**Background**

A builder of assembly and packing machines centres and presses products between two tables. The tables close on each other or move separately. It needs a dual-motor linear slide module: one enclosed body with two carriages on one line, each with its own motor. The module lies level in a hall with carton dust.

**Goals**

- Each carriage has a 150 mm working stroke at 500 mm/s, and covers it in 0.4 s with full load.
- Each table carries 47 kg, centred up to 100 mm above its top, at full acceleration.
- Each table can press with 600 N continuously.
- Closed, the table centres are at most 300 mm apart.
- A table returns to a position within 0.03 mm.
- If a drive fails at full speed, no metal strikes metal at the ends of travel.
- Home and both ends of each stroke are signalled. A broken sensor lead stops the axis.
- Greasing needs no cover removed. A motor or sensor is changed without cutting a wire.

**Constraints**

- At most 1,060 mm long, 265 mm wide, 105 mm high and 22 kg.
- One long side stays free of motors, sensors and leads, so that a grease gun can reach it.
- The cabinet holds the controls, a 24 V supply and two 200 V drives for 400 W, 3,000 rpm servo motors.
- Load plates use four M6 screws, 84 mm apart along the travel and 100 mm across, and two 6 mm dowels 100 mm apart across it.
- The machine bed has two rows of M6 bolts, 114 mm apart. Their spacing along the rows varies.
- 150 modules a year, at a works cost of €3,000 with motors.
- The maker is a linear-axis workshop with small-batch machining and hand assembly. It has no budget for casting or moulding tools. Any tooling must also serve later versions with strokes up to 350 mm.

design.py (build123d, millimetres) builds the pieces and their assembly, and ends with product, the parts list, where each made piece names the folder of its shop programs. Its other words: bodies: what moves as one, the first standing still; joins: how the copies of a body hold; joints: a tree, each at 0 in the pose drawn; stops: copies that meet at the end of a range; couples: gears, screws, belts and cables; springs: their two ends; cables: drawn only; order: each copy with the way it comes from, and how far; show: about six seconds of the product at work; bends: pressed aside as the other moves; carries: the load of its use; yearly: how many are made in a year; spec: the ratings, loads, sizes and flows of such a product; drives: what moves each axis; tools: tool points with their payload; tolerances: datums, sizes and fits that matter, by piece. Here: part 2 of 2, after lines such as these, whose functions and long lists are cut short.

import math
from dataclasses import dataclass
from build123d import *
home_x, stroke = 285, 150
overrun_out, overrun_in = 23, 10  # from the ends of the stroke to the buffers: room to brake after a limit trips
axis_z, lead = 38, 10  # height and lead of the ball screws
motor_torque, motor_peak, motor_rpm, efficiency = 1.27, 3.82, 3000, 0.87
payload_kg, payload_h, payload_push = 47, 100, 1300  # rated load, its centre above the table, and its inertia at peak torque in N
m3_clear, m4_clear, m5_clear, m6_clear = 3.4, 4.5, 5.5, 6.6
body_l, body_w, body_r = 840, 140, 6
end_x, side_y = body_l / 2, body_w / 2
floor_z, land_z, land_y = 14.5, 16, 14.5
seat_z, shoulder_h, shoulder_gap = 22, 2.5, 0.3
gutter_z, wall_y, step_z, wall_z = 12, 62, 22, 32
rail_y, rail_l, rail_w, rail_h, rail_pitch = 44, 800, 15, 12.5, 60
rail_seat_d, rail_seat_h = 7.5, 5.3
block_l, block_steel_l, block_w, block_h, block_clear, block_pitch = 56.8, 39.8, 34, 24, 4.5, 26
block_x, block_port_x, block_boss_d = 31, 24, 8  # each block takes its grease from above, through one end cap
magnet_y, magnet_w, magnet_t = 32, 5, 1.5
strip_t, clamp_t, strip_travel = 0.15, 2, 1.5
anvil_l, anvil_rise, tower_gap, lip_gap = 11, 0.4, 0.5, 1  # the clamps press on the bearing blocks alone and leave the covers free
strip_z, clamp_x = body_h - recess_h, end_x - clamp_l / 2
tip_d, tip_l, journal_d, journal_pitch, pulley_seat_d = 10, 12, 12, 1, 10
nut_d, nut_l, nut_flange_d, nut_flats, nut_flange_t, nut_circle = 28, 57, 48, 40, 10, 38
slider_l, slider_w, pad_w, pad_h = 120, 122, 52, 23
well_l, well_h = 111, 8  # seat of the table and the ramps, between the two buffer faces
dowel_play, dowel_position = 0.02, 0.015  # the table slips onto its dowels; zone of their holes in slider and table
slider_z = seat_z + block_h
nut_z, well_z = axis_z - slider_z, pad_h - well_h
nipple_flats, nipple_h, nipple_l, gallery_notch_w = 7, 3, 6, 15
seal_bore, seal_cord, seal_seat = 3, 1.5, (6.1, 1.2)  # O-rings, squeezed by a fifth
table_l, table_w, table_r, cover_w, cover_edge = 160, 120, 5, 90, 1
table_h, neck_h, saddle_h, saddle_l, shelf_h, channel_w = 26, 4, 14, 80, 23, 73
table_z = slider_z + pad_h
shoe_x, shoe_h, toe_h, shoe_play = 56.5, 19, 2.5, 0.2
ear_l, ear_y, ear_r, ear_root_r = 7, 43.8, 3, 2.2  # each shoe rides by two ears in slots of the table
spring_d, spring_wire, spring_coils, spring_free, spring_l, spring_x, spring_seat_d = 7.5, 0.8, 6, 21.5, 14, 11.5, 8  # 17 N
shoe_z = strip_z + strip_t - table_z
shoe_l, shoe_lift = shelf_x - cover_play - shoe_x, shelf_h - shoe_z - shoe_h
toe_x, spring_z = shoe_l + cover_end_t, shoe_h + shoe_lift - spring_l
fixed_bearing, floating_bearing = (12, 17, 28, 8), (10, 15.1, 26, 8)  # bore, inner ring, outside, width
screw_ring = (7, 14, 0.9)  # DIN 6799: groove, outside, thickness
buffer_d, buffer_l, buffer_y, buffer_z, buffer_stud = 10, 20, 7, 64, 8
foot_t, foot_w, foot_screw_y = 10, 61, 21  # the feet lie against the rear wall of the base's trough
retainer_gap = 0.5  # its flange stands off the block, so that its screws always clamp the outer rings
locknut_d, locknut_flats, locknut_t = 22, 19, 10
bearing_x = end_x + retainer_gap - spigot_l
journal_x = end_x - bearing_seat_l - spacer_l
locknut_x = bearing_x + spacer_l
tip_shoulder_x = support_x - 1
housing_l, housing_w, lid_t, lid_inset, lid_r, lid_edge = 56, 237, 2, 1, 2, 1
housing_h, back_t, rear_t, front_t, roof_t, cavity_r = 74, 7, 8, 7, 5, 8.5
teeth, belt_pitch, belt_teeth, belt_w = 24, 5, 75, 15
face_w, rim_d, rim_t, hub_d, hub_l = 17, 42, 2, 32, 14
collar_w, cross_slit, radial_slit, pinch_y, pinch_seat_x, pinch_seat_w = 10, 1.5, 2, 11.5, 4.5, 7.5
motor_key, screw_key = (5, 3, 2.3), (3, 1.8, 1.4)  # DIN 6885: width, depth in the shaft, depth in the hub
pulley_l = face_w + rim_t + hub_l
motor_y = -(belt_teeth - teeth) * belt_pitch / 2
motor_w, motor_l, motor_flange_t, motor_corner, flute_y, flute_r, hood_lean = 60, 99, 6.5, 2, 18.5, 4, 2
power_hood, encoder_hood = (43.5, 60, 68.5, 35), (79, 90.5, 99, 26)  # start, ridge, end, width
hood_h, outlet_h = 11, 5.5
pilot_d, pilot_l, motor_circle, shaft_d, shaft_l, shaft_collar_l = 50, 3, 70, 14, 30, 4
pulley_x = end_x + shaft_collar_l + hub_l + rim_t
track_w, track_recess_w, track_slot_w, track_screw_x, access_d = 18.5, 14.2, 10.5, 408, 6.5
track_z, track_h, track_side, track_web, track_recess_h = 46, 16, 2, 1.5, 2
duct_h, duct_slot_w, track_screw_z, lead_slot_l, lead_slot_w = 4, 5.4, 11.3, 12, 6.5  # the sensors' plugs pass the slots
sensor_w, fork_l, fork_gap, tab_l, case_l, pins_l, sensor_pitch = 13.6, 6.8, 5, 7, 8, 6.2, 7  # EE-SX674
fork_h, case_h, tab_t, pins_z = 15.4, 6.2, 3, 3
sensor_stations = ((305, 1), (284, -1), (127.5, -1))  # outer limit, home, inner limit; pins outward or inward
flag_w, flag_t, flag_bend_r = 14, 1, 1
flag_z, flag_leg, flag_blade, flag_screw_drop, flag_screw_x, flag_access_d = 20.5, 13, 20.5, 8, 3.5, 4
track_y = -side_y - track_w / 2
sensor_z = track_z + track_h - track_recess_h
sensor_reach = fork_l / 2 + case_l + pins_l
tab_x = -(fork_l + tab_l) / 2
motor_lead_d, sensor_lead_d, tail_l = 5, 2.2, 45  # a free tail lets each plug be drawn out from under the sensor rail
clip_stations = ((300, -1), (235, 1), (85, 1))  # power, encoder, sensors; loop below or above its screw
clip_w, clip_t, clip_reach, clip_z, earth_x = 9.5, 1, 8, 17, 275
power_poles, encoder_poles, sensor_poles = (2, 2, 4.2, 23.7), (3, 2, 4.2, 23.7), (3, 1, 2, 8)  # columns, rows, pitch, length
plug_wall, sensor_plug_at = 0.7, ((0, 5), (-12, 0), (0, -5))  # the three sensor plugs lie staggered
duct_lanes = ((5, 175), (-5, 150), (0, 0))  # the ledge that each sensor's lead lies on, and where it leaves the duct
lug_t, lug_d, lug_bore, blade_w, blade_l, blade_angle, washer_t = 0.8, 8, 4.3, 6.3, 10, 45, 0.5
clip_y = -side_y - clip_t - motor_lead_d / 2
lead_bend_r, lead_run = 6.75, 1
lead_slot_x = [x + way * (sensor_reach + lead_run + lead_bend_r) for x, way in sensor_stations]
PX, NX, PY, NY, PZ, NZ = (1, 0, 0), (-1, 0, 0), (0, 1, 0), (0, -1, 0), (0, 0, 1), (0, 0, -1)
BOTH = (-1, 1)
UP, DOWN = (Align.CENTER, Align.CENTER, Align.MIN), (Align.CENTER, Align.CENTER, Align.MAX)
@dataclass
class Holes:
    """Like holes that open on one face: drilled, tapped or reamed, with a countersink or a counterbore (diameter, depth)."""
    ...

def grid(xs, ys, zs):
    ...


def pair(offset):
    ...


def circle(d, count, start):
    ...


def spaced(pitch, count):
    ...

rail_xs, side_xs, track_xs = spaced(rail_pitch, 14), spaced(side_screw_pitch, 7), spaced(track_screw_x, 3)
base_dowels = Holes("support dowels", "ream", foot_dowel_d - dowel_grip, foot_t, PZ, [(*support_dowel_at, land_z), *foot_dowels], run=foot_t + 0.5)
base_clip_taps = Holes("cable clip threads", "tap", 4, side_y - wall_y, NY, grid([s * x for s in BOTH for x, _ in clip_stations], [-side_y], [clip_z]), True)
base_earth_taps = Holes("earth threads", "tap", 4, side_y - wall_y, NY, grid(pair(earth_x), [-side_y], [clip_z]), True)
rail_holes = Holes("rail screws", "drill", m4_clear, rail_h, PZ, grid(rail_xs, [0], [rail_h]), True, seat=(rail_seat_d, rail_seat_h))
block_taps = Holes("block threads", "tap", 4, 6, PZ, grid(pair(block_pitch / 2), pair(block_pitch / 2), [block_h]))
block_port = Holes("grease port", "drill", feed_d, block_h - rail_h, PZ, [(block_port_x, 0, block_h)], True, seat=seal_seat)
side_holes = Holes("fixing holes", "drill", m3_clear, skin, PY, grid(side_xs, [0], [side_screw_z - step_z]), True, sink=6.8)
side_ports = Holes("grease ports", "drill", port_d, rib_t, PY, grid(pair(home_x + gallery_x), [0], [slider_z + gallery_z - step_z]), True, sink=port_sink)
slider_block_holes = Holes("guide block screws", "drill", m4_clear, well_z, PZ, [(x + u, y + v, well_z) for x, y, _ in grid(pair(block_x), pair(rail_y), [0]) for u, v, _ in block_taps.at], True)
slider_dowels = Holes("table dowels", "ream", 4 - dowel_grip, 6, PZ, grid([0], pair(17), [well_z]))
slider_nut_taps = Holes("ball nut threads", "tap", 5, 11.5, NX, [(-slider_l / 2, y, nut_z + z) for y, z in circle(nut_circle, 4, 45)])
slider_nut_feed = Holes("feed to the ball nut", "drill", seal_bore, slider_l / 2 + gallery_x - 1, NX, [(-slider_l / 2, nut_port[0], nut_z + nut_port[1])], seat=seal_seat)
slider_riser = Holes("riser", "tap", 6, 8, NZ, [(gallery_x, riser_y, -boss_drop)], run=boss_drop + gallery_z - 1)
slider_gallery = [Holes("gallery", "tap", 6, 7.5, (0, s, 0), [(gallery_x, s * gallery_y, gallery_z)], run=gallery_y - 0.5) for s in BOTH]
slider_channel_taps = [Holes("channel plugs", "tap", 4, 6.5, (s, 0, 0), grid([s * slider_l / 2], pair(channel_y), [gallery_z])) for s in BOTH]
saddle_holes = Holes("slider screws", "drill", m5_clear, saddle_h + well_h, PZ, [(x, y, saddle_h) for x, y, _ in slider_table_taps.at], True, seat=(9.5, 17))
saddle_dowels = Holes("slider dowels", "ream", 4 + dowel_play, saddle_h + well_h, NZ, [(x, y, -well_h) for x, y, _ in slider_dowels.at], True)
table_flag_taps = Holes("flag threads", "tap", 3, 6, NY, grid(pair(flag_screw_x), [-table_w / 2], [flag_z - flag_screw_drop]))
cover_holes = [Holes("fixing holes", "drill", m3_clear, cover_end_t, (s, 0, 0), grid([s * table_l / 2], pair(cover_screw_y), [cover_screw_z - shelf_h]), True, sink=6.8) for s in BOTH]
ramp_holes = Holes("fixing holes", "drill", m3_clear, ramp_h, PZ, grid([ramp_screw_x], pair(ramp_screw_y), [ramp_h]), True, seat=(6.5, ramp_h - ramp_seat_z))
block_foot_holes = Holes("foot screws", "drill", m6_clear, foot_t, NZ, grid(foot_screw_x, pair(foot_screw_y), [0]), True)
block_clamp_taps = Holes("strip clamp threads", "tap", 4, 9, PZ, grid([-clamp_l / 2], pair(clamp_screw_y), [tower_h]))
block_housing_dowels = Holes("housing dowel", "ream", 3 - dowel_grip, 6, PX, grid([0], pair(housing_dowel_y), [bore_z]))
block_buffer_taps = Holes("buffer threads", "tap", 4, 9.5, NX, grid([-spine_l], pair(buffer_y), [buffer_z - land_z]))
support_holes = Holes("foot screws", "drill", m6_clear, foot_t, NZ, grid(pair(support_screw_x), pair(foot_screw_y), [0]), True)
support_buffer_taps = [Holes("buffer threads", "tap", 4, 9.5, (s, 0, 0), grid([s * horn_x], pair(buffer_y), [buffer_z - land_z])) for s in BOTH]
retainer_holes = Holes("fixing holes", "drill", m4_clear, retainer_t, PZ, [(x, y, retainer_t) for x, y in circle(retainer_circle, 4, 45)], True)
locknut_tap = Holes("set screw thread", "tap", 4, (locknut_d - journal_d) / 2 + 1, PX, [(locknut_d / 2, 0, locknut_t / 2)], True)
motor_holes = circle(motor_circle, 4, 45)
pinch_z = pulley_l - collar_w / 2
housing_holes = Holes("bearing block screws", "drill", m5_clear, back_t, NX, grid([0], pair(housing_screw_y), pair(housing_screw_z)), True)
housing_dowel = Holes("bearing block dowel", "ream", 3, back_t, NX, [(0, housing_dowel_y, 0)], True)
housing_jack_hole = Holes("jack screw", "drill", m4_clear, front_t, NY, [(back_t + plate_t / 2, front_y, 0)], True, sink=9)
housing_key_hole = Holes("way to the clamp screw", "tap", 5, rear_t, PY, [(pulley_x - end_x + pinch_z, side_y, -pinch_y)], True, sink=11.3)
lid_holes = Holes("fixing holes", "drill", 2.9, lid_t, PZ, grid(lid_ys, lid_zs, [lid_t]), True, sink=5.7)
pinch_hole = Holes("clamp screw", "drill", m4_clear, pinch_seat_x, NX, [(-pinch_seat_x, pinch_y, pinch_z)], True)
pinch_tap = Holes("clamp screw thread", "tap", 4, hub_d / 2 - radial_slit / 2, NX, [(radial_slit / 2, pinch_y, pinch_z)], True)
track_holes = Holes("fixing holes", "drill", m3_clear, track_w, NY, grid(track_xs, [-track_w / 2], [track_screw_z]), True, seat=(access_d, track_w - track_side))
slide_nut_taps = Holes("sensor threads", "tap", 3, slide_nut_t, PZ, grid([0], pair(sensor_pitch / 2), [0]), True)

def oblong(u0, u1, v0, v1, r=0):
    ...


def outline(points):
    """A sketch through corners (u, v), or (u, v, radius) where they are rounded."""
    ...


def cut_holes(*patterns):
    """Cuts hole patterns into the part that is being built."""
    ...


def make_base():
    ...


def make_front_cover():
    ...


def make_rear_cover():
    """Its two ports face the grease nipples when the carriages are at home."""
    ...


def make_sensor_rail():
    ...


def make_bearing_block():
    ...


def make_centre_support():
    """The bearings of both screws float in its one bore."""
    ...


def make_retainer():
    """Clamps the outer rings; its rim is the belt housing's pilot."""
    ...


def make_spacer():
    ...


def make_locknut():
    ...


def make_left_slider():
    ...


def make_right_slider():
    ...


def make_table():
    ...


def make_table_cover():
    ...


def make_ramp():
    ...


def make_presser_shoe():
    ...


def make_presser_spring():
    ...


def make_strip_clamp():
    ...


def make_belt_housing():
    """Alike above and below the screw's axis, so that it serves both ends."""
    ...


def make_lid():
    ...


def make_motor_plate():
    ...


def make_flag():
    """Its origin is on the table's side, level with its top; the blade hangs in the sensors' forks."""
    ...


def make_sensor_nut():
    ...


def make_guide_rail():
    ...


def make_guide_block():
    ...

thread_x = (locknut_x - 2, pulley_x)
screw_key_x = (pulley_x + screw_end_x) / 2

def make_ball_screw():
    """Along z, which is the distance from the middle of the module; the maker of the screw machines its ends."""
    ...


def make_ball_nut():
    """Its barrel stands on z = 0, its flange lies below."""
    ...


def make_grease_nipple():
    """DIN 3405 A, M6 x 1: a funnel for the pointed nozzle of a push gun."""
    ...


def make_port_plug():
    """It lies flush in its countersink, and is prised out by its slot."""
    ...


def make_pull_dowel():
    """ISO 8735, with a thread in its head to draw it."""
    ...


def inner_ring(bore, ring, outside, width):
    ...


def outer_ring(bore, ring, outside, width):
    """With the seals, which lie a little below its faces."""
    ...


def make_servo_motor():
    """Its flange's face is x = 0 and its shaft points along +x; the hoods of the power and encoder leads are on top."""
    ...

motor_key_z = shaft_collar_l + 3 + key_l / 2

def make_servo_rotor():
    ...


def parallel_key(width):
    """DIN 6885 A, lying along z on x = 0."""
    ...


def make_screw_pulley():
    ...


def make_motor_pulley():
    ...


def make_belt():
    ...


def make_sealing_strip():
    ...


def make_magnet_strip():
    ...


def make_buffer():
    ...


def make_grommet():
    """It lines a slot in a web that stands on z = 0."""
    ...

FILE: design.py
def make_sensor():
    """Its origin is under the middle of the fork; the pins point along +x."""
    half = sensor_w / 2
    with BuildPart() as sensor:
        extrude(outline(oblong(-fork_l / 2 - tab_l, 0, -half, half)), tab_t)
        extrude(outline(oblong(-fork_l / 2, fork_l / 2 + case_l, -half, half)), case_h)
        with Locations(*grid([0], pair((sensor_w + fork_gap) / 4), [0])):
            Box(fork_l, (sensor_w - fork_gap) / 2, fork_h, align=UP)
        with Locations(*grid([sensor_reach - pins_l / 2], spaced(2.54, 4), [pins_z])):
            Box(pins_l, 1.3, 0.6)
        cut_holes(Holes("", "drill", 3.5, tab_t, PZ, grid([tab_x], pair(sensor_pitch / 2), [tab_t]), True))
    return sensor.part


def plug_h(poles):
    return poles[1] * poles[2] + 2 * plug_wall


def plug(poles):
    """A latching plug that lies on z = 0; its lead enters at x = 0, and one bevelled pole keys it."""
    columns, rows, pitch, length = poles
    high, pole, face = plug_h(poles), 0.88 * pitch, Plane((length / 2, 0, plug_h(poles) / 2), x_dir=PY, z_dir=PX)
    with BuildPart() as shell:
        Box(length / 2, columns * pitch + 2 * plug_wall, high, align=(Align.MIN, Align.CENTER, Align.MIN))
        with BuildSketch(face) as front:
            with GridLocations(pitch, pitch, columns, rows):
                Rectangle(pole, pole)
            chamfer(front.vertices().group_by(Axis.X)[0].sort_by(Axis.Y)[0], pitch / 4)
            with GridLocations(pitch, pitch, columns, rows):
                Circle(pitch / 4, mode=Mode.SUBTRACT)
        extrude(amount=length / 2)
        root, tip, under, top = length / 4, 0.85 * length, high + 0.3 * pitch, high + 0.6 * pitch
        latch = [(root, high), (root + pitch / 2, high), (root + pitch / 2, under), (tip - pitch / 2, under), (tip - pitch / 2, high), (tip, top), (root, top)]
        extrude(Plane.XZ * outline(latch), 0.4 * pitch, both=True)
    return shell.part


def make_cable_clip():
    """A P-clip, with its screw's hole on the origin and its loop toward +x."""
    loop_r = motor_lead_d / 2 + clip_t
    with BuildPart() as clip:
        with BuildSketch(Plane.XZ):
            add(outline(oblong(-clip_w / 2, clip_reach, 0, 2 * clip_t)))
            with Locations((clip_reach, loop_r)):
                Circle(loop_r)
                Circle(motor_lead_d / 2, mode=Mode.SUBTRACT)
        extrude(amount=clip_w / 2, both=True)
        Cylinder(m4_clear / 2, 2 * clip_t, align=UP, mode=Mode.SUBTRACT)
    return clip.part


def make_earth_lug():
    """Its 6.3 blade (DIN 46244) stands off the wall and takes the receptacle of the cabinet's earth wire."""
    knee = lug_d / 2 + 1
    with BuildPart() as lug:
        with BuildSketch():
            Circle(lug_d / 2)
            Rectangle(knee, blade_w, align=(Align.MAX, Align.CENTER))
            Circle(lug_bore / 2, mode=Mode.SUBTRACT)
        extrude(amount=lug_t)
        with Locations(Pos(-knee, 0, 0) * Rot(0, blade_angle, 0)):
            Box(blade_l, blade_w, lug_t, align=(Align.MAX, Align.CENTER, Align.MIN))
    return lug.part


def make_earth_washer():
    """Pressed flat; its teeth bite through the anodising."""
    with BuildPart() as washer:
        with BuildSketch():
            Circle(lug_d / 2)
            Circle(lug_bore / 2, mode=Mode.SUBTRACT)
            with PolarLocations(lug_d / 2, 11):
                Rectangle(2, 0.4, mode=Mode.SUBTRACT)
        extrude(amount=-washer_t)
    return washer.part


# ---------------------------------------------------------------- standard parts


def socket_screw(d, length, head, key, key_depth):
    """head: its (radius, z) outline from the shank up to the axis."""
    with BuildPart() as screw:
        revolve(Plane.XZ * outline([(0, -length), (0.38 * d, -length), (d / 2, 0.12 * d - length), *head]), Axis.Z)
        with BuildSketch(Plane.XY.offset(head[-1][1])):
            RegularPolygon(key / 2, 6, major_radius=False)
        extrude(amount=-key_depth, mode=Mode.SUBTRACT)
    return screw.part


def cap_screw(d, length):
    r, key = {3: (2.75, 2.5), 4: (3.5, 3), 5: (4.25, 4), 6: (5, 5)}[d]
    return socket_screw(d, length, [(d / 2, 0), (r, 0), (r, 0.9 * d), (0.9 * r, d), (0, d)], key, 0.55 * d)


def button_screw(d, length):
    r, high, key = 0.95 * d, 0.55 * d, {3: 2, 4: 2.5}[d]
    return socket_screw(d, length, [(d / 2, 0), (r, 0), (r, 0.15 * high), (0.8 * r, 0.7 * high, 0.5 * d), (0.42 * r, high), (0, high)], key, 0.6 * high)


def flat_screw(d, length):
    return socket_screw(d, length, [(d / 2, -0.62 * d), (1.12 * d, 0), (0, 0)], {2.5: 1.5, 3: 2, 4: 2.5, 5: 3}[d], 0.44 * d)


def set_screw(d, length):
    return socket_screw(d, length, [(d / 2, 0), (0, 0)], d / 2, 0.39 * length)


def o_ring(bore, cord):
    with BuildPart() as ring:
        Torus((bore + cord) / 2, cord / 2)
    return ring.part


def dowel(d, length):
    with BuildPart() as pin:
        Cylinder(d / 2, length, align=UP)
        chamfer(pin.edges().filter_by(GeomType.CIRCLE), d / 10)
    return pin.part


def e_clip(groove, outside, thickness):
    """DIN 6799, open toward +x."""
    with BuildPart() as clip:
        with BuildSketch():
            Circle(outside / 2)
            Circle(groove / 2, mode=Mode.SUBTRACT)
            Rectangle(outside, 0.88 * groove, align=(Align.MIN, Align.CENTER), mode=Mode.SUBTRACT)
        extrude(amount=thickness)
    return clip.part


# ---------------------------------------------------------------- places; of each pair the left end comes first

ALONG_X = Location(Plane((0, 0, 0), x_dir=NY, z_dir=PX))
TURNED = (Rot(0, 0, 180), Rot(0, 0, 0))
ends = [Pos(0, 0, axis_z) * Rot(0, angle, 0) for angle in (180, 0)]
screws = [end * ALONG_X for end in ends]
housings = [end * Pos(end_x, 0, 0) for end in ends]
rotors = [housing * Pos(0, motor_y, 0) * ALONG_X * Rot(0, 0, 180 / teeth) for housing in housings]
motors = [turn * Pos(end_x, s * motor_y, axis_z) for turn, s in zip(TURNED, BOTH)]
screw_pulleys = [screw * Pos(0, 0, pulley_x) for screw in screws]
motor_pulleys = [rotor * Pos(0, 0, shaft_collar_l + pulley_l) * Rot(180, 0, 0) for rotor in rotors]
plates = [housing * Pos(back_t, motor_y, 0) * Rot(0, 90, 0) for housing in housings]
lids = [housing * Location(Plane.YZ.offset(housing_l)) for housing in housings]
blocks = [turn * Pos(end_x, 0, land_z) for turn in TURNED]
support = Pos(0, 0, land_z)
sliders = [turn * Pos(home_x, 0, slider_z) for turn in TURNED]
guide_blocks = [slider * Pos(x, y, -block_h) * TURNED[x < 0] for slider in sliders for x in pair(block_x) for y in pair(rail_y)]
nuts = [slider * Location(Plane((-slider_l / 2, 0, nut_z), x_dir=PY, z_dir=PX)) for slider in sliders]
galleries = [[slider * holes.places()[0] for holes in (*slider_gallery[::-rear], slider_riser)] for slider, rear in zip(sliders, BOTH)]  # rear mouth first
tables = [Pos(s * home_x, 0, table_z) for s in BOTH]
table_ends = [table * turn for table in tables for turn in TURNED]
ramps = [end * Pos(saddle_l / 2, 0, -well_h) for end in table_ends]
shoes = [end * Pos(shoe_x, 0, shoe_z) for end in table_ends]
sides = [turn * Pos(0, side_y, step_z) for turn in TURNED]
track = Pos(0, track_y, track_z)
sensors = [Pos(s * x, track_y, sensor_z) * TURNED[s * way > 0] for s in BOTH for x, way in sensor_stations]
clips = [Location(Plane(at, x_dir=(0, 0, way), z_dir=NY)) for at, (_, way) in zip(base_clip_taps.at, clip_stations * 2)]
power_x, encoder_x, signal_x = (x - tail_l for x, _ in clip_stations)
lugs = [Location(Plane(at, x_dir=(s, 0, 0), z_dir=NY)) * Pos(0, 0, washer_t) for at, s in zip(base_earth_taps.at, BOTH)]


def seated(frames, holes, lift=0):
    """A place in each hole of a pattern, on each of the pieces that have it."""
    return [frame * place for frame in frames for place in holes.places(lift)]


def plugs(x, spots=((0, 0),)):
    """The plugs lie on the bed under the sensor rail, and point toward the middle."""
    return [Pos(s * (x + along), track_y + across, 0) * TURNED[s < 0] for s in BOTH for along, across in spots]


if __name__ == "__main__":
    bearing_block, retainer, spacer, locknut = make_bearing_block(), make_retainer(), make_spacer(), make_locknut()
    table, table_cover, ramp, flag = make_table(), make_table_cover(), make_ramp(), make_flag()
    presser_shoe, spring, port_plug, pull_dowel = make_presser_shoe(), make_presser_spring(), make_port_plug(), make_pull_dowel()
    housing, lid, motor_plate, strip_clamp = make_belt_housing(), make_lid(), make_motor_plate(), make_strip_clamp()
    screw_pulley, motor_pulley, belt = make_screw_pulley(), make_motor_pulley(), make_belt()
    guide_rail, guide_block, ball_screw, ball_nut, nipple = make_guide_rail(), make_guide_block(), make_ball_screw(), make_ball_nut(), make_grease_nipple()
    motor, rotor, magnet, buffer = make_servo_motor(), make_servo_rotor(), make_magnet_strip(), make_buffer()
    sensor, sensor_nut, grommet, cable_clip = make_sensor(), make_sensor_nut(), make_grommet(), make_cable_clip()
    earth_lug, earth_washer, set_screw_m4, set_screw_m6 = make_earth_lug(), make_earth_washer(), set_screw(4, 5), set_screw(6, 6)
    power_plug, encoder_plug, sensor_plug = plug(power_poles), plug(encoder_poles), plug(sensor_poles)
    fixed_inner, fixed_outer, floating_inner, floating_outer = (ring(*size) for size in (fixed_bearing, floating_bearing) for ring in (inner_ring, outer_ring))
    small_key, large_key, bearing_clip, seal = parallel_key(screw_key[0]), parallel_key(motor_key[0]), e_clip(*screw_ring), o_ring(seal_bore, seal_cord)
    cap = {size: cap_screw(*size) for size in ((3, 10), (4, 12), (4, 16), (4, 20), (5, 16), (5, 20), (6, 20))}
    button = {size: button_screw(*size) for size in ((3, 6), (3, 8), (4, 8), (4, 10))}
    flat = {size: flat_screw(*size) for size in ((2.5, 8), (3, 8), (3, 10), (4, 16), (5, 8))}
    pin = {size: dowel(*size) for size in ((3, 12), (4, 12))}
    rails = [Pos(0, y, seat_z) for y in pair(rail_y)]
    fixed_zs = [bearing_x - k * fixed_bearing[3] for k in (2, 1)]
    floating_z = tip_shoulder_x - floating_bearing[3]

    assembly = Compound(children=[
        Location((0, 0, 0)) * make_base(),  # Base-1
        *[at * guide_rail for at in rails],  # Guide rail
        *[at * cap[4, 16] for at in seated(rails, rail_holes, -rail_seat_h)],  # Rail screw
        support * make_centre_support(),  # Centre support-1
        *[at * cap[6, 20] for at in seated([support * Pos(0, 0, foot_t) * Rot(180, 0, 0)], support_holes)],  # Support screw
        base_dowels.places(-base_dowels.depth)[0] * pull_dowel,  # Support dowel-1
        *[at * bearing_block for at in blocks],  # Bearing block
        *[at * cap[6, 20] for at in seated([b * Pos(0, 0, foot_t) * Rot(180, 0, 0) for b in blocks], block_foot_holes)],  # Foot screw
        *[at * pull_dowel for at in base_dowels.places(-base_dowels.depth)[1:]],  # Foot dowel
        *[at * buffer for b, taps in zip(blocks, support_buffer_taps) for at in seated([b], block_buffer_taps) + seated([support], taps)],  # Buffer
        *[at * ball_screw for at in screws],  # Ball screw
        *[at * Pos(0, 0, z) * fixed_inner for at in screws for z in fixed_zs],  # Fixed bearing inner ring
        *[at * Pos(0, 0, z) * fixed_outer for at in screws for z in fixed_zs],  # Fixed bearing outer ring
        *[at * Pos(0, 0, floating_z) * floating_inner for at in screws],  # Floating bearing inner ring
        *[at * Pos(0, 0, floating_z) * floating_outer for at in screws],  # Floating bearing outer ring
        *[at * Pos(0, 0, floating_z - screw_ring[2]) * bearing_clip for at in screws],  # Bearing clip
        *[at * Pos(0, 0, z) * spacer for at in screws for z in (journal_x, bearing_x)],  # Spacer
        *[at * Pos(0, 0, end_x + retainer_gap) * retainer for at in screws],  # Retainer
        *[at * cap[4, 12] for at in seated([s * Pos(0, 0, end_x + retainer_gap) for s in screws], retainer_holes)],  # Retainer screw
        *[at * Pos(0, 0, locknut_x) * locknut for at in screws],  # Locknut
        *[at * set_screw_m4 for at in seated([s * Pos(0, 0, locknut_x) for s in screws], locknut_tap)],  # Locknut set screw
        *[at * guide_block for at in guide_blocks],  # Guide block
        *[at * seal for at in seated(guide_blocks, block_port, -seal_seat[1] / 2)],  # Block seal
        sliders[0] * make_left_slider(),  # Left slider-1
        sliders[1] * make_right_slider(),  # Right slider-1
        *[at * cap[4, 20] for at in seated(sliders, slider_block_holes)],  # Block screw
        *[at * ball_nut for at in nuts],  # Ball nut
        *[at * cap[5, 20] for at in seated(sliders, slider_nut_taps, nut_flange_t)],  # Nut screw
        *[at * seal for at in seated(sliders, slider_nut_feed, -seal_seat[1] / 2)],  # Nut seal
        *[mouths[0] * nipple for mouths in galleries],  # Grease nipple
        *[at * set_screw_m6 for mouths in galleries for at in mouths[1:]],  # Gallery plug
        *[at * set_screw_m4 for slider in sliders for taps in slider_channel_taps for at in seated([slider], taps)],  # Channel plug
        sides[0] * make_front_cover(),  # Front cover-1
        sides[1] * make_rear_cover(),  # Rear cover-1
        *[at * flat[3, 8] for at in seated(sides, side_holes)],  # Side screw
        *[at * port_plug for at in seated(sides[1:], side_ports)],  # Port plug
        *[Pos(0, y, strip_z) * magnet for y in pair(magnet_y)],  # Magnet strip
        *[at * pin[4, 12] for at in seated(sliders, slider_dowels, -slider_dowels.depth)],  # Table dowel
        *[at * table for at in tables],  # Table
        *[at * cap[5, 16] for at in seated(tables, saddle_holes, -saddle_holes.seat[1])],  # Table screw
        *[at * ramp for at in ramps],  # Ramp
        *[at * cap[3, 10] for at in seated(ramps, ramp_holes, -ramp_holes.seat[1])],  # Ramp screw
        Location((0, 0, strip_z)) * make_sealing_strip(),  # Sealing strip-1
        *[Pos(x, 0, strip_z + anvil_rise + strip_t) * strip_clamp for x in pair(clamp_x)],  # Strip clamp
        *[at * button[4, 10] for at in seated(blocks, block_clamp_taps, strip_t + clamp_t)],  # Clamp screw
        *[at * presser_shoe for at in shoes],  # Presser shoe
        *[at * Pos(spring_x, 0, spring_z) * spring for at in shoes],  # Presser spring
        *[at * Pos(0, 0, shelf_h) * table_cover for at in tables],  # Table cover
        *[at * flat[3, 10] for t in tables for holes in cover_holes for at in seated([t * Pos(0, 0, shelf_h)], holes)],  # Cover screw
        *[at * Pos(0, -table_w / 2, flag_z) * flag for at in tables],  # Flag
        *[at * button[3, 6] for at in seated(tables, table_flag_taps, flag_t)],  # Flag screw
        *[at * housing for at in housings],  # Belt housing
        *[at * pin[3, 12] for at in seated(housings, housing_dowel, -block_housing_dowels.depth)],  # Housing dowel
        *[at * cap[5, 16] for at in seated([h * Pos(back_t, 0, 0) * Rot(0, 180, 0) for h in housings], housing_holes)],  # Housing screw
        *[at * motor_plate for at in plates],  # Motor plate
        *[at * flat[4, 16] for at in seated(housings, housing_jack_hole)],  # Jack screw
        *[at * motor for at in motors],  # Servo motor
        *[at * rotor for at in rotors],  # Servo rotor
        *[at * Pos(-motor_flange_t, y, z) * Rot(0, -90, 0) * cap[4, 20] for at in motors for y, z in motor_holes],  # Motor screw
        *[at * Pos(shaft_d / 2 - motor_key[1], 0, motor_key_z) * large_key for at in rotors],  # Motor key
        *[at * Pos(pulley_seat_d / 2 - screw_key[1], 0, screw_key_x) * small_key for at in screws],  # Screw key
        *[at * screw_pulley for at in screw_pulleys],  # Screw pulley
        *[at * motor_pulley for at in motor_pulleys],  # Motor pulley
        *[at * cap[4, 12] for both in zip(screw_pulleys, motor_pulleys) for at in seated(both, pinch_hole)],  # Hub screw
        *[at * Pos(pulley_x + face_w / 2, 0, 0) * belt for at in ends],  # Belt
        *[at * flat[5, 8] for at in seated(housings, housing_key_hole)],  # Access plug
        *[at * lid for at in lids],  # Lid
        *[at * flat[2.5, 8] for at in seated(lids, lid_holes)],  # Lid screw
        track * make_sensor_rail(),  # Sensor rail-1
        *[at * button[3, 8] for at in seated([track], track_holes, -track_holes.seat[1])],  # Sensor rail screw
        *[track * Pos(s * x, 0, track_web + duct_h) * grommet for s in BOTH for x in lead_slot_x],  # Grommet
        *[at * Pos(tab_x, 0, -track_web) * sensor_nut for at in sensors],  # Sensor nut
        *[at * sensor for at in sensors],  # Photo sensor
        *[at * button[3, 8] for at in seated([s * Pos(tab_x, 0, tab_t) for s in sensors], slide_nut_taps)],  # Sensor screw
        *[at * cable_clip for at in clips],  # Cable clip
        *[at * button[4, 10] for at in base_clip_taps.places(2 * clip_t)],  # Clip screw
        *[at * power_plug for at in plugs(power_x)],  # Power plug
        *[at * encoder_plug for at in plugs(encoder_x)],  # Encoder plug
        *[at * sensor_plug for at in plugs(signal_x, sensor_plug_at)],  # Sensor plug
        *[at * earth_washer for at in lugs],  # Earth washer
        *[at * earth_lug for at in lugs],  # Earth lug
        *[at * button[4, 8] for at in base_earth_taps.places(washer_t + lug_t)],  # Earth screw
    ])

# ---------------------------------------------------------------- product

SIDES, COVERS, SLIDERS = ("left", "right"), ("Front cover-1", "Rear cover-1"), ("Left slider-1", "Right slider-1")
ANODISED, PAINTED = "#bebeb4 anodised aluminium", "#bebeb4 paint"


def of(side, **counts):
    """The copies that belong to one end, table or presser: so many of each piece."""
    return [f"{name.replace('_', ' ')}-{side * count + k + 1}" for name, count in counts.items() for k in range(count)]


def point(place, *offset):
    return [round(v, 3) for v in (place * Pos(*offset) if offset else place).position]


def made(folder, material, finish, **more):
    return {"folder": folder, "material": material, "finish": finish, **more}


def bought(name, material, finish, grams, **more):
    return {"bought": name, "material": material, "finish": finish, "grams": grams, **more}


def thread(male, d, pitch, start, end):
    return {"male": male, "d": d, "pitch": pitch, "from": list(start), "to": list(end)}


GUIDE = "profile rail guide, size 15: rail 800 with four ball blocks, light preload, greased from above"
BALL_SCREW = "ball screw 1610 C7, right hand, ends machined, with flanged nut, greased through its flange"
SERVO = "AC servo motor, 60 frame, 400 W 200 V 3000 rpm 1.27 Nm, 23-bit encoder"
ANGULAR = "angular contact ball bearing 7001, 12 x 28 x 8, sealed, matched"
OUTSIDE = ("Clamp screw", "Cover screw", "Flag screw", "Side screw", "Lid screw", "Jack screw", "Access plug", "Motor screw", "Sensor screw", "Sensor rail screw", "Clip screw", "Earth screw")
PULL_DOWEL = bought("dowel pin with internal thread ISO 8735 6 m6 x 20", "steel", "steel", 3.8)
PINCH = [thread(False, 4, 0.7, pinch_tap.at[0], (math.sqrt((hub_d / 2) ** 2 - pinch_y**2), pinch_y, pinch_z))]

pieces = {
    "Base": made("base", "aluminium 6063-T6", ANODISED),
    "Front cover": made("front_cover", "aluminium 6063-T6", ANODISED),
    "Rear cover": made("rear_cover", "aluminium 6063-T6", ANODISED),
    "Sensor rail": made("sensor_rail", "aluminium 6063-T6", ANODISED),
    "Bearing block": made("bearing_block", "aluminium 6061-T6", ANODISED),
    "Centre support": made("centre_support", "aluminium 6061-T6", ANODISED),
    "Retainer": made("retainer", "steel C45", "blackened steel"),
    "Spacer": made("spacer", "steel C45", "blackened steel"),
    "Locknut": made("locknut", "steel C45", "blackened steel", threads=[thread(False, journal_d, journal_pitch, (0, 0, 0), (0, 0, locknut_t))]),
    "Left slider": made("left_slider", "aluminium 6063-T6", ANODISED),
    "Right slider": made("right_slider", "aluminium 6063-T6", ANODISED),
    "Table": made("table", "aluminium 6061-T6", ANODISED),
    "Table cover": made("table_cover", "aluminium 6063-T6", ANODISED),
    "Ramp": made("ramp", "acetal (POM)", "white plastic"),
    "Presser shoe": made("presser_shoe", "acetal (POM)", "white plastic"),
    "Presser spring": made("presser_spring", "spring steel", "steel"),
    "Strip clamp": made("strip_clamp", "stainless steel 304", "#bebeb4 stainless steel"),
    "Belt housing": made("belt_housing", "aluminium 6061-T6", ANODISED),
    "Lid": made("lid", "aluminium 5052-H32", ANODISED),
    "Motor plate": made("motor_plate", "aluminium 6061-T6", ANODISED),
    "Flag": made("flag", "stainless steel 304", "#bebeb4 stainless steel"),
    "Sensor nut": made("sensor_nut", "mild steel S235", "zinc steel"),
    "Guide rail": bought(GUIDE, "steel", "steel", 1000),
    "Guide block": bought(GUIDE, "steel", "steel", 150, threads=[thread(False, 4, 0.7, at, (*at[:2], at[2] - block_taps.depth)) for at in block_taps.at]),
    "Ball screw": bought(BALL_SCREW, "steel", "steel", 580, threads=[thread(True, journal_d, journal_pitch, (0, 0, thread_x[0]), (0, 0, thread_x[1]))]),
    "Ball nut": bought(BALL_SCREW, "steel", "steel", 220),
    "Grease nipple": bought("funnel grease nipple DIN 3405 A M6", "steel", "zinc steel", 2, threads=[thread(True, 6, 1, (0, 0, 0), (0, 0, -nipple_l))]),
    "Port plug": bought("flush blanking plug for a 10 hole", "rubber NBR", "#bebeb4 rubber", 0.5),
    "Support dowel": PULL_DOWEL,
    "Foot dowel": PULL_DOWEL,
    "Fixed bearing inner ring": bought(ANGULAR, "steel", "steel", 7),
    "Fixed bearing outer ring": bought(ANGULAR, "steel", "steel", 14),
    "Floating bearing inner ring": {"bought": "BEARING 6000"},
    "Floating bearing outer ring": {"bought": "BEARING 6000"},
    "Servo motor": bought(SERVO, "aluminium", PAINTED, 930),
    "Servo rotor": bought(SERVO, "steel", "steel", 270),
    "Motor key": bought("parallel key DIN 6885 A 5x5x20", "steel", "steel", 4),
    "Screw key": bought("parallel key DIN 6885 A 3x3x20", "steel", "steel", 1.4),
    "Screw pulley": bought("timing pulley HTD 24-5M-15, one flange, clamp hub, bore 10 H7 with keyway", "aluminium", "aluminium", 70, threads=PINCH),
    "Motor pulley": bought("timing pulley HTD 24-5M-15, one flange, clamp hub, bore 14 H7 with keyway", "aluminium", "aluminium", 63, threads=PINCH),
    "Belt": bought("toothed belt HTD 375-5M-15, glass cord", "rubber CR", "black rubber", 22),
    "Sealing strip": bought("sealing strip 70 x 0.15, magnetic stainless spring steel, cut and punched to length", "stainless spring steel 301", "#bebeb4 stainless steel", 70, flexible=True),
    "Magnet strip": bought("ferrite magnet tape 5 x 1.5", "bonded ferrite", "black plastic", 23),
    "Buffer": bought("polyurethane buffer 10 x 20, 90 Shore A, with M4 stud", "polyurethane", "#d9a521 plastic", 3, threads=[thread(True, 4, 0.7, (0, 0, 0), (0, 0, -buffer_stud))]),
    "Grommet": bought("oval grommet for a 12 x 6.5 slot in a 1.5 wall", "rubber EPDM", "#bebeb4 rubber", 0.1),
    "Photo sensor": bought("slot photo sensor EE-SX674, NPN, 24 V 35 mA, made up with its lead, L linked to + (light-on)", "PBT", "#bebeb4 plastic", 3),
    "Power plug": bought("keyed latch plug Mini-Universal Mate-N-Lok, 4 poles, 600 V 9 A, on the motor's power lead", "PA6", "white plastic", 3),
    "Encoder plug": bought("keyed latch plug Mini-Universal Mate-N-Lok, 6 poles, 600 V 9 A, on the motor's encoder lead", "PA6", "white plastic", 4),
    "Sensor plug": bought("keyed latch plug JST PA, 3 poles, 250 V 3 A, on the sensor's lead", "PA6", "white plastic", 0.3),
    "Cable clip": bought("P-clip DIN 3016, lined, for a 5 cable and M4", "stainless steel", "stainless steel", 2),
    "Earth washer": bought("serrated lock washer DIN 6798 A 4.3", "stainless steel", "stainless steel", 0.12),
    "Earth lug": bought("earth terminal M4 with 6.3 blade, 45 degrees", "brass", "tin", 0.7),
    **{name: {"bought": size, **({"finish": "stainless steel"} if name in OUTSIDE else {})} for size, names in {
        "ISO4762 M3x10": ["Ramp screw"],
        "ISO4762 M4x12": ["Retainer screw", "Hub screw"],
        "ISO4762 M4x16": ["Rail screw"],
        "ISO4762 M4x20": ["Motor screw", "Block screw"],
        "ISO4762 M5x16": ["Table screw", "Housing screw"],
        "ISO4762 M5x20": ["Nut screw"],
        "ISO4762 M6x20": ["Support screw", "Foot screw"],
        "ISO7380 M3x6": ["Flag screw"],
        "ISO7380 M3x8": ["Sensor rail screw", "Sensor screw"],
        "ISO7380 M4x8": ["Earth screw"],
        "ISO7380 M4x10": ["Clamp screw", "Clip screw"],
        "ISO10642 M2.5x8": ["Lid screw"],
        "ISO10642 M3x8": ["Side screw"],
        "ISO10642 M3x10": ["Cover screw"],
        "ISO10642 M4x16": ["Jack screw"],
        "ISO10642 M5x8": ["Access plug"],
        "ISO4026 M4x5": ["Locknut set screw", "Channel plug"],  # the locknut's has a brass tip, which spares the screw's thread
        "ISO4026 M6x6": ["Gallery plug"],
        "ORING 3x1.5": ["Block seal", "Nut seal"],
        "ISO2338 3x12": ["Housing dowel"],
        "ISO2338 4x12": ["Table dowel"],
        "DIN6799 7": ["Bearing clip"],
    }.items() for name in names},
}

bodies, joints, couples, stops, springs, drives, bends = {"frame": []}, [], [], [], [], [], []
# The screws of the carriages, pulleys and locknuts, the grease plugs and the buffers' studs are set with thread locker, which is no join here
joins = [[magnet_copy, cover_copy, "glue"] for magnet_copy, cover_copy in zip(of(0, Magnet_strip=2), COVERS)]
joins += [["Sealing strip-1", magnet_copy, "magnet"] for magnet_copy in of(0, Magnet_strip=2)]
joins += [[dowel_copy, "Base-1", "press"] for dowel_copy in of(0, Support_dowel=1, Foot_dowel=2)]
joins += [[plug_copy, COVERS[1], "press"] for plug_copy in of(0, Port_plug=2)]
thrust_per_torque = 2 * math.pi * efficiency / (lead / 1000)


def runner(n):
    """What runs on the rails before the nut is tightened and the table goes on."""
    return [SLIDERS[n], *of(n, Guide_block=4, Block_seal=4, Block_screw=16, Ball_nut=1, Nut_seal=1, Grease_nipple=1, Gallery_plug=2, Channel_plug=4)]

for n, (side, s) in enumerate(zip(SIDES, BOTH)):
    carriage, screw_body, rotor_body, axis_name, k = f"{side} carriage", f"{side} screw", f"{side} rotor", f"{side} slide", n + 1
    bodies[carriage] = runner(n) + of(n, Nut_screw=4, Table=1, Table_dowel=2, Table_screw=4, Ramp=2, Ramp_screw=4, Presser_spring=2, Table_cover=1, Cover_screw=4, Flag=1, Flag_screw=2)
    bodies[screw_body] = of(n, Ball_screw=1, Fixed_bearing_inner_ring=2, Floating_bearing_inner_ring=1, Bearing_clip=1, Spacer=2, Locknut=1, Locknut_set_screw=1, Screw_key=1, Screw_pulley=1)
    bodies[screw_body] += of(2 * n, Hub_screw=1)
    bodies[rotor_body] = of(n, Servo_rotor=1, Motor_key=1, Motor_pulley=1) + of(2 * n + 1, Hub_screw=1)
    # The slide's range runs from buffer to buffer; the controller keeps it to the stroke, and the limits trip at -13 and 150.5.
    joints += [
        {"name": axis_name, "type": "slide", "on": "frame", "moves": carriage, "at": [s * home_x, 0, axis_z], "axis": [-s, 0, 0], "range": [-overrun_out, stroke + overrun_in]},
        {"name": screw_body, "type": "hinge", "on": "frame", "moves": screw_body, "at": [s * (bearing_x - fixed_bearing[3]), 0, axis_z], "axis": [s, 0, 0]},
        {"name": rotor_body, "type": "hinge", "on": "frame", "moves": rotor_body, "at": [s * end_x, motor_y, axis_z], "axis": [s, 0, 0]},
    ]
    couples += [
        {"follows": screw_body, "drive": axis_name, "ratio": 360 / lead, "between": [f"Ball screw-{k}", f"Ball nut-{k}"], "unit": True},
        {"follows": rotor_body, "drive": screw_body, "between": [f"Motor pulley-{k}", f"Screw pulley-{k}"], "belt": f"Belt-{k}"},
    ]
    stops += [{"joint": axis_name, "at": at, "between": [SLIDERS[n], copy]} for at, copy in zip((-overrun_out, stroke + overrun_in), of(n, Buffer=4)[::2])]
    drives.append({"joint": axis_name, "by": [f"Servo motor-{k}", f"Servo rotor-{k}"], "rated": round(motor_torque * thrust_per_torque), "peak": round(motor_peak * thrust_per_torque), "speed": motor_rpm * lead / 60, "brake": False})
    joins += [[f"Screw pulley-{k}", f"Ball screw-{k}", "clamp"], [f"Motor pulley-{k}", f"Servo rotor-{k}", "clamp"], [f"Screw key-{k}", f"Ball screw-{k}", "press"], [f"Motor key-{k}", f"Servo rotor-{k}", "press"]]
    joins += [[f"Housing dowel-{k}", f"Bearing block-{k}", "press"], *[[copy, SLIDERS[n], "press"] for copy in of(n, Table_dowel=2)]]
    for m in (2 * n, 2 * n + 1):
        presser, shoe_copy = f"presser {m + 1}", f"Presser shoe-{m + 1}"
        bodies[presser] = [shoe_copy]
        joints.append({"name": presser, "type": "slide", "on": carriage, "moves": presser, "at": point(shoes[m], ear_l / 2, 0, shoe_h / 2), "axis": list(PZ), "range": [0, shoe_lift]})
        stops += [{"joint": presser, "at": at, "between": [shoe_copy, copy]} for at, copy in ((0, "Sealing strip-1"), (shoe_lift, f"Table cover-{k}"))]
        springs.append({"copy": f"Presser spring-{m + 1}", "from": [presser, point(shoes[m], spring_x, 0, spring_z)], "to": [carriage, point(shoes[m], spring_x, 0, spring_z + spring_l)]})
        bends += [["Sealing strip-1", copy] for copy in of(m, Ramp=1, Presser_shoe=1)]


def put(copies, way, travel=40):
    return {"put": copies, "from": list(way), "travel": travel}


def screw_unit(n, out, back):
    """A ball screw with its slider and bearings, built on the bench."""
    spacers = of(n, Spacer=2)
    return {"group": f"{SIDES[n]} screw unit", "steps": [
        {"put": of(n, Ball_screw=1, Ball_nut=1)},
        {"group": f"{SIDES[n]} slider", "steps": [
            {"put": [SLIDERS[n]]},
            put(of(2 * n, Channel_plug=2) + of(n, Nut_seal=1), back),
            put(of(2 * n + 1, Channel_plug=2), out),
            put(of(2 * n, Gallery_plug=1), NY),
            put(of(2 * n + 1, Gallery_plug=1), NZ),
            put(of(n, Grease_nipple=1), PY)]},
        put([f"@{SIDES[n]} slider"], out, 300),
        put(spacers[:1], out, 100),
        {"group": f"{SIDES[n]} bearing unit", "steps": [
            {"put": of(n, Bearing_block=1)},
            put(of(2 * n, Buffer=2), back),
            *[put(of(2 * n + k, Fixed_bearing_outer_ring=1, Fixed_bearing_inner_ring=1), out) for k in range(2)],
            put(of(n, Retainer=1), out),
            put(of(n, Retainer_screw=4), out),
            put(of(n, Housing_dowel=1), out)]},
        put([f"@{SIDES[n]} bearing unit"], out, 130),
        put(spacers[1:], out, 70),
        put(of(n, Locknut=1), out, 60),
        put(of(n, Locknut_set_screw=1), NY),
        put(of(n, Screw_key=1), NY),
        put(of(n, Floating_bearing_outer_ring=1, Floating_bearing_inner_ring=1), back),
        put(of(n, Bearing_clip=1), PY)]}


def belt_drive(n, out, back):
    """Housing, motor, pulleys and belt; the belt goes in with the screw's pulley, over the open side of the motor's."""
    # The motor stands slid in until the belt is on; the jack screw then pulls it out, and its four screws lock it
    hub = (motor_pulleys[n] * pinch_hole.places()[0]).z_axis.direction
    return [
        put(of(n, Belt_housing=1), out, 80),
        put(of(n, Housing_screw=4), out, 70),
        put(of(n, Motor_plate=1), out, 70),
        put(of(n, Jack_screw=1), NY),
        {"group": f"{SIDES[n]} motor", "steps": [
            {"put": of(n, Servo_motor=1, Servo_rotor=1)},
            put(of(n, Motor_key=1), rotors[n].x_axis.direction),
            put(of(n, Motor_pulley=1), out),
            put(of(2 * n + 1, Hub_screw=1), hub)]},
        put([f"@{SIDES[n]} motor"], back, 60),
        put(of(n, Motor_screw=4), back, 120),
        {"group": f"{SIDES[n]} pulley", "steps": [
            {"put": of(n, Screw_pulley=1)},
            put(of(n, Belt=1), back, 30)]},
        put([f"@{SIDES[n]} pulley"], out, 60),
        {"put": of(2 * n, Hub_screw=1), "path": [[0, 25, 0], [30 * out[0], 0, 0]]},
        put(of(n, Access_plug=1), PY),
        put(of(n, Lid=1), out),
        put(of(n, Lid_screw=6), out)]


WAYS, front_screws = ((NX, PX), (PX, NX)), dict(zip(of(0, Rail_screw=14), rail_xs))
slide_in, run_aside = 25, 110

# The rear rail is screwed against its shoulder; the front one lies loose until the sliders are on.
order = [{"put": ["Base-1"]}, put(["Guide rail-2"], PZ), put(of(1, Rail_screw=14), PZ), put(["Guide rail-1"], PZ)]
order += [put(of(1, Guide_block=4)[k:k + 2], PX, 200) for k in (0, 2)] + [put(of(0, Guide_block=4)[k:k + 2], NX, 200) for k in (0, 2)]
order += [put(of(0, Block_seal=8), PZ), put(["Support dowel-1"], PZ), put(["Centre support-1"], PZ), put(of(0, Support_screw=4), PZ, 70)]
# Each foot is dowelled first, and pushed against the trough's rear wall while its screws are tightened.
for n, (out, back) in enumerate(WAYS):
    shift = [slide_in * out[0], 0, 0]
    order += [screw_unit(n, out, back), {"put": [f"@{SIDES[n]} screw unit"], "path": [shift, [0, 0, 80]], "aside": {copy: shift for copy in of(n, Guide_block=4, Block_seal=4)}}]
    order += [put(of(n, Foot_dowel=1), PZ, 70), put(of(n, Foot_screw=4), PZ, 70), put(of(n, Block_screw=16), PZ)]
# The front rail takes its line from the carriages, which are run along as its screws are tightened; then each nut takes its line from its screw.
for n, (out, back) in enumerate(WAYS):
    covered = [copy for copy, x in front_screws.items() if abs(x - home_x * out[0]) < slider_l / 2]
    order += [{**put(covered, PZ), "aside": {copy: [run_aside * back[0], 0, 0] for copy in runner(n)}}]
    order += [put([copy for copy in of(n, Rail_screw=7) if copy not in covered], PZ)]
for n, (out, back) in enumerate(WAYS):
    order += [{"put": of(n, Nut_screw=4), "path": [[25 * back[0], 0, 0], [0, 0, 80]]}, put(of(n, Table_dowel=2), PZ)]
    order += [{"put": of(2 * n + 1, Buffer=2), "path": [[15 * out[0], 0, 0], [0, 0, 40]]}]
for n, way in enumerate((NY, PY)):
    order += [put([COVERS[n]], way, 60), put(of(n, Side_screw=7), way), put(of(n, Magnet_strip=1), PZ)]
order += [
    put(of(0, Port_plug=2), PY),
    {"group": "sensor rail", "steps": [
        {"put": ["Sensor rail-1"]},
        put(of(0, Grommet=6), PZ),
        *[put([f"Sensor nut-{k}"], way, 320) for way, numbers in ((NX, (3, 2, 1)), (PX, (6, 5, 4))) for k in numbers],
        *[put(of(k, Photo_sensor=1), PZ) for k in range(6)],
        put(of(0, Sensor_screw=12), PZ)]},
    put(["@sensor rail"], NY),
    put(of(0, Sensor_rail_screw=3), NY),
]
for n, (out, back) in enumerate(WAYS):
    order += belt_drive(n, out, back)
order += [put(of(0, Table=2), PZ), put(of(0, Table_screw=8), PZ), put(of(0, Ramp=4), PZ), put(of(0, Ramp_screw=8), PZ)]
# The strip is clamped at one end; the shoes draw in the length for its humps, and only then is it pulled flat (20 N at most) and clamped at the other.
order += [put(["Sealing strip-1"], PZ), put(["Strip clamp-1"], PZ), put(of(0, Clamp_screw=2), PZ), put(of(0, Presser_shoe=4), PZ), put(of(0, Presser_spring=4), PZ)]
order += [put(of(0, Table_cover=2), PZ), *[put(of(k, Cover_screw=2), way, 20) for k, way in enumerate((NX, PX, NX, PX))]]
order += [
    put(["Strip clamp-2"], PZ),
    put(of(1, Clamp_screw=2), PZ),
    put(of(0, Flag=2), PZ),
    *[{"put": [f"Flag screw-{k + 1}"], "path": [[0, -8, 0], [20 * s, 0, 0], [0, 0, 30]]} for k, s in enumerate(BOTH * 2)],
    put(of(0, Power_plug=2, Encoder_plug=2, Sensor_plug=6), NY),
    put(of(0, Cable_clip=6), NY),
    put(of(0, Clip_screw=6), NY),
    put(of(0, Earth_washer=2), NY),
    put(of(0, Earth_lug=2), NY),
    put(of(0, Earth_screw=2), NY),
]


def cable(d, finish, corners, r, s):
    """A fixed lead through corners that are rounded with radius r; s = -1 lays it at the left end."""
    at = [Vector(s * x, y, z) for x, y, z in corners]
    ways = [(b - a).normalized() for a, b in zip(at, at[1:])]
    stations = [(at[0], ways[0])]
    for corner, come, go in zip(at[1:], ways, ways[1:]):
        half = math.radians(come.get_angle(go)) / 2
        middle = corner + (go - come).normalized() * r * (1 / math.cos(half) - 1)
        stations += [(corner - come * r * math.tan(half), come), (middle, (come + go).normalized()), (corner + go * r * math.tan(half), go)]
    stations.append((at[-1], ways[-1]))
    kept = [b for a, b in zip([None, *stations], stations) if a is None or (b[0] - a[0]).length > 0.3]
    return {"d": d, "finish": finish, "through": [["frame", [round(v, 2) for v in p], [round(v, 3) for v in way]] for p, way in kept]}


def leads(s):
    """The leads of one axis, each through a clip on the base to its own plug"""
    def tail(station, y, z, end, lane, poles):
        return [(station - 11, y, z), (station - tail_l + 7, lane, plug_h(poles) / 2), (end, lane, plug_h(poles) / 2)]

    gap_y, outlet_z, found = (motor_y + motor_w / 2 - side_y - track_w) / 2, axis_z + motor_w / 2 + outlet_h, []
    for (start, ridge, _, width), (station, loop), poles in zip((power_hood, encoder_hood), clip_stations, (power_poles, encoder_poles)):
        x, z = end_x - (start + ridge) / 2, clip_z + loop * clip_reach
        way = [(x, motor_y + width / 2 - hood_lean, outlet_z), (x, gap_y, outlet_z), (x, gap_y, z), (x - 26, gap_y, z), (x - 57, clip_y, z)]
        found.append(cable(motor_lead_d, "black rubber", way + tail(station, clip_y, z, station - tail_l, track_y, poles), 3.1 * motor_lead_d, s))
    # The far sensors' leads lie on the ledges of the rail's duct and leave it by its slot; the inner limit's drops straight through.
    top, duct, (station, loop) = sensor_z + pins_z, track_z + track_web + duct_h / 2, clip_stations[2]
    bundle = [(clip_y + u, clip_z + loop * clip_reach + v) for u, v in circle(motor_lead_d - sensor_lead_d - 0.2, 3, -60)]
    for (x, way), drop, (y, z), (along, across), (ledge, leave) in zip(sensor_stations, lead_slot_x, bundle, sensor_plug_at, duct_lanes):
        lying = [(at, track_y + side, duct) for at, side in ((drop, 0), (drop - 15, 0), (drop - 35, ledge), (leave + 30, ledge), (leave + 10, 0), (leave, 0))]
        run = [*lying, (leave - 35, y, z)] if ledge else [(drop, track_y, track_z - 2), (drop, y, z)]
        corners = [(x + way * sensor_reach, track_y, top), (drop, track_y, top), *run, *tail(station + along / 4, y, z, signal_x + along, track_y + across, sensor_poles)]
        found.append(cable(sensor_lead_d, "#bebeb4 plastic", corners, lead_bend_r, s))
    return found


# The cabinet (two servo drives, controller, 24 V supply, emergency stop) is left out; its cables latch onto the plugs. For each axis:
#   motor    drive's U V W and PE, 200 V AC, 2.4 A, 7.2 A peak: power plug (9 A), the motor's own lead 4 x 0.5 mm2, front hood
#   encoder  drive's 5 V, 0 V and serial pair, 0.1 A: encoder plug, the motor's own shielded lead 4 x 0.14 mm2, rear hood
#   sensors  24 V DC, 0 V, 3 x 35 mA; outer limit, home and inner limit to the drive's inputs: a three-core lead and a plug for each
# A limit makes the drive brake at peak torque: 6 mm from 500 mm/s with the rated load, and the buffers stand 9.5 and 10 further on.
# The controller also stops an axis if its home fork reads covered more than 20 mm from home, or over more than 20 mm of travel
# while homing: the flag is only 14 wide, so the home sensor's lead must be broken.
# The emergency stop is of category 1: both drives brake in the same way, and 0.1 s later a safety relay opens both of their
# safe-torque-off channels. If the supply fails, the drives' dynamic brakes short the windings and stop the tables in about 15 mm.
# Each drive guards its motor against overload and hangs on a 6 A breaker. There is no holding brake: the axes lie level.
cables = [lead_wire for s in BOTH for lead_wire in leads(s)]

product = {
    "name": "Twin-carriage ball-screw slide, 140 wide, 2 x 150 stroke",
    "yearly": 150,
    "pieces": pieces,
    "bodies": bodies,
    "joins": joins,
    "joints": joints,
    "stops": stops,
    "couples": couples,
    "springs": springs,
    "bends": bends,
    "drives": drives,
    "tools": [{"on": f"Table-{n + 1}", "at": point(place, 0, 0, table_h), "payload_kg": payload_kg} for n, place in enumerate(tables)],
    "carries": [{"on": [copy], "newtons": round(payload_kg * 9.81)} for copy in of(0, Table=2)],
    "cables": cables,
    "order": order,
    # Two round dowels go into two round holes: each pair is reamed in one set-up, and its places are held close.
    "tolerances": {name: {"features": [{"at": list(at), "d": holes.d, "position": dowel_position} for at in holes.at]}
                   for name, holes in (("Table", saddle_dowels), ("Left slider", slider_dowels), ("Right slider", slider_dowels))},
    "show": [
        {"move": {"left slide": stroke, "right slide": stroke}, "seconds": 1.3},
        {"move": {"left slide": 0, "right slide": 0}, "seconds": 1.3},
        {"move": {"left slide": stroke, "right slide": 0}, "seconds": 1.1},
        {"move": {"left slide": 0, "right slide": stroke}, "seconds": 1.2},
        {"move": {"left slide": 0, "right slide": 0}, "seconds": 1.1},
    ],
    "spec": {"grams": 20000, "size": [body_l + 2 * (housing_l + lid_t), housing_w, None], "volts": 200, "watts": 800,
             "loads": [{"on": copy, "newtons": round(motor_peak * thrust_per_torque), "way": [s, 0, 0]} for copy, s in zip(of(0, Table=2), BOTH)]
             + [{"on": "Table-2", "newtons": payload_push, "way": list(NX), "at": point(tables[1], 0, 0, table_h + payload_h)}]},
}
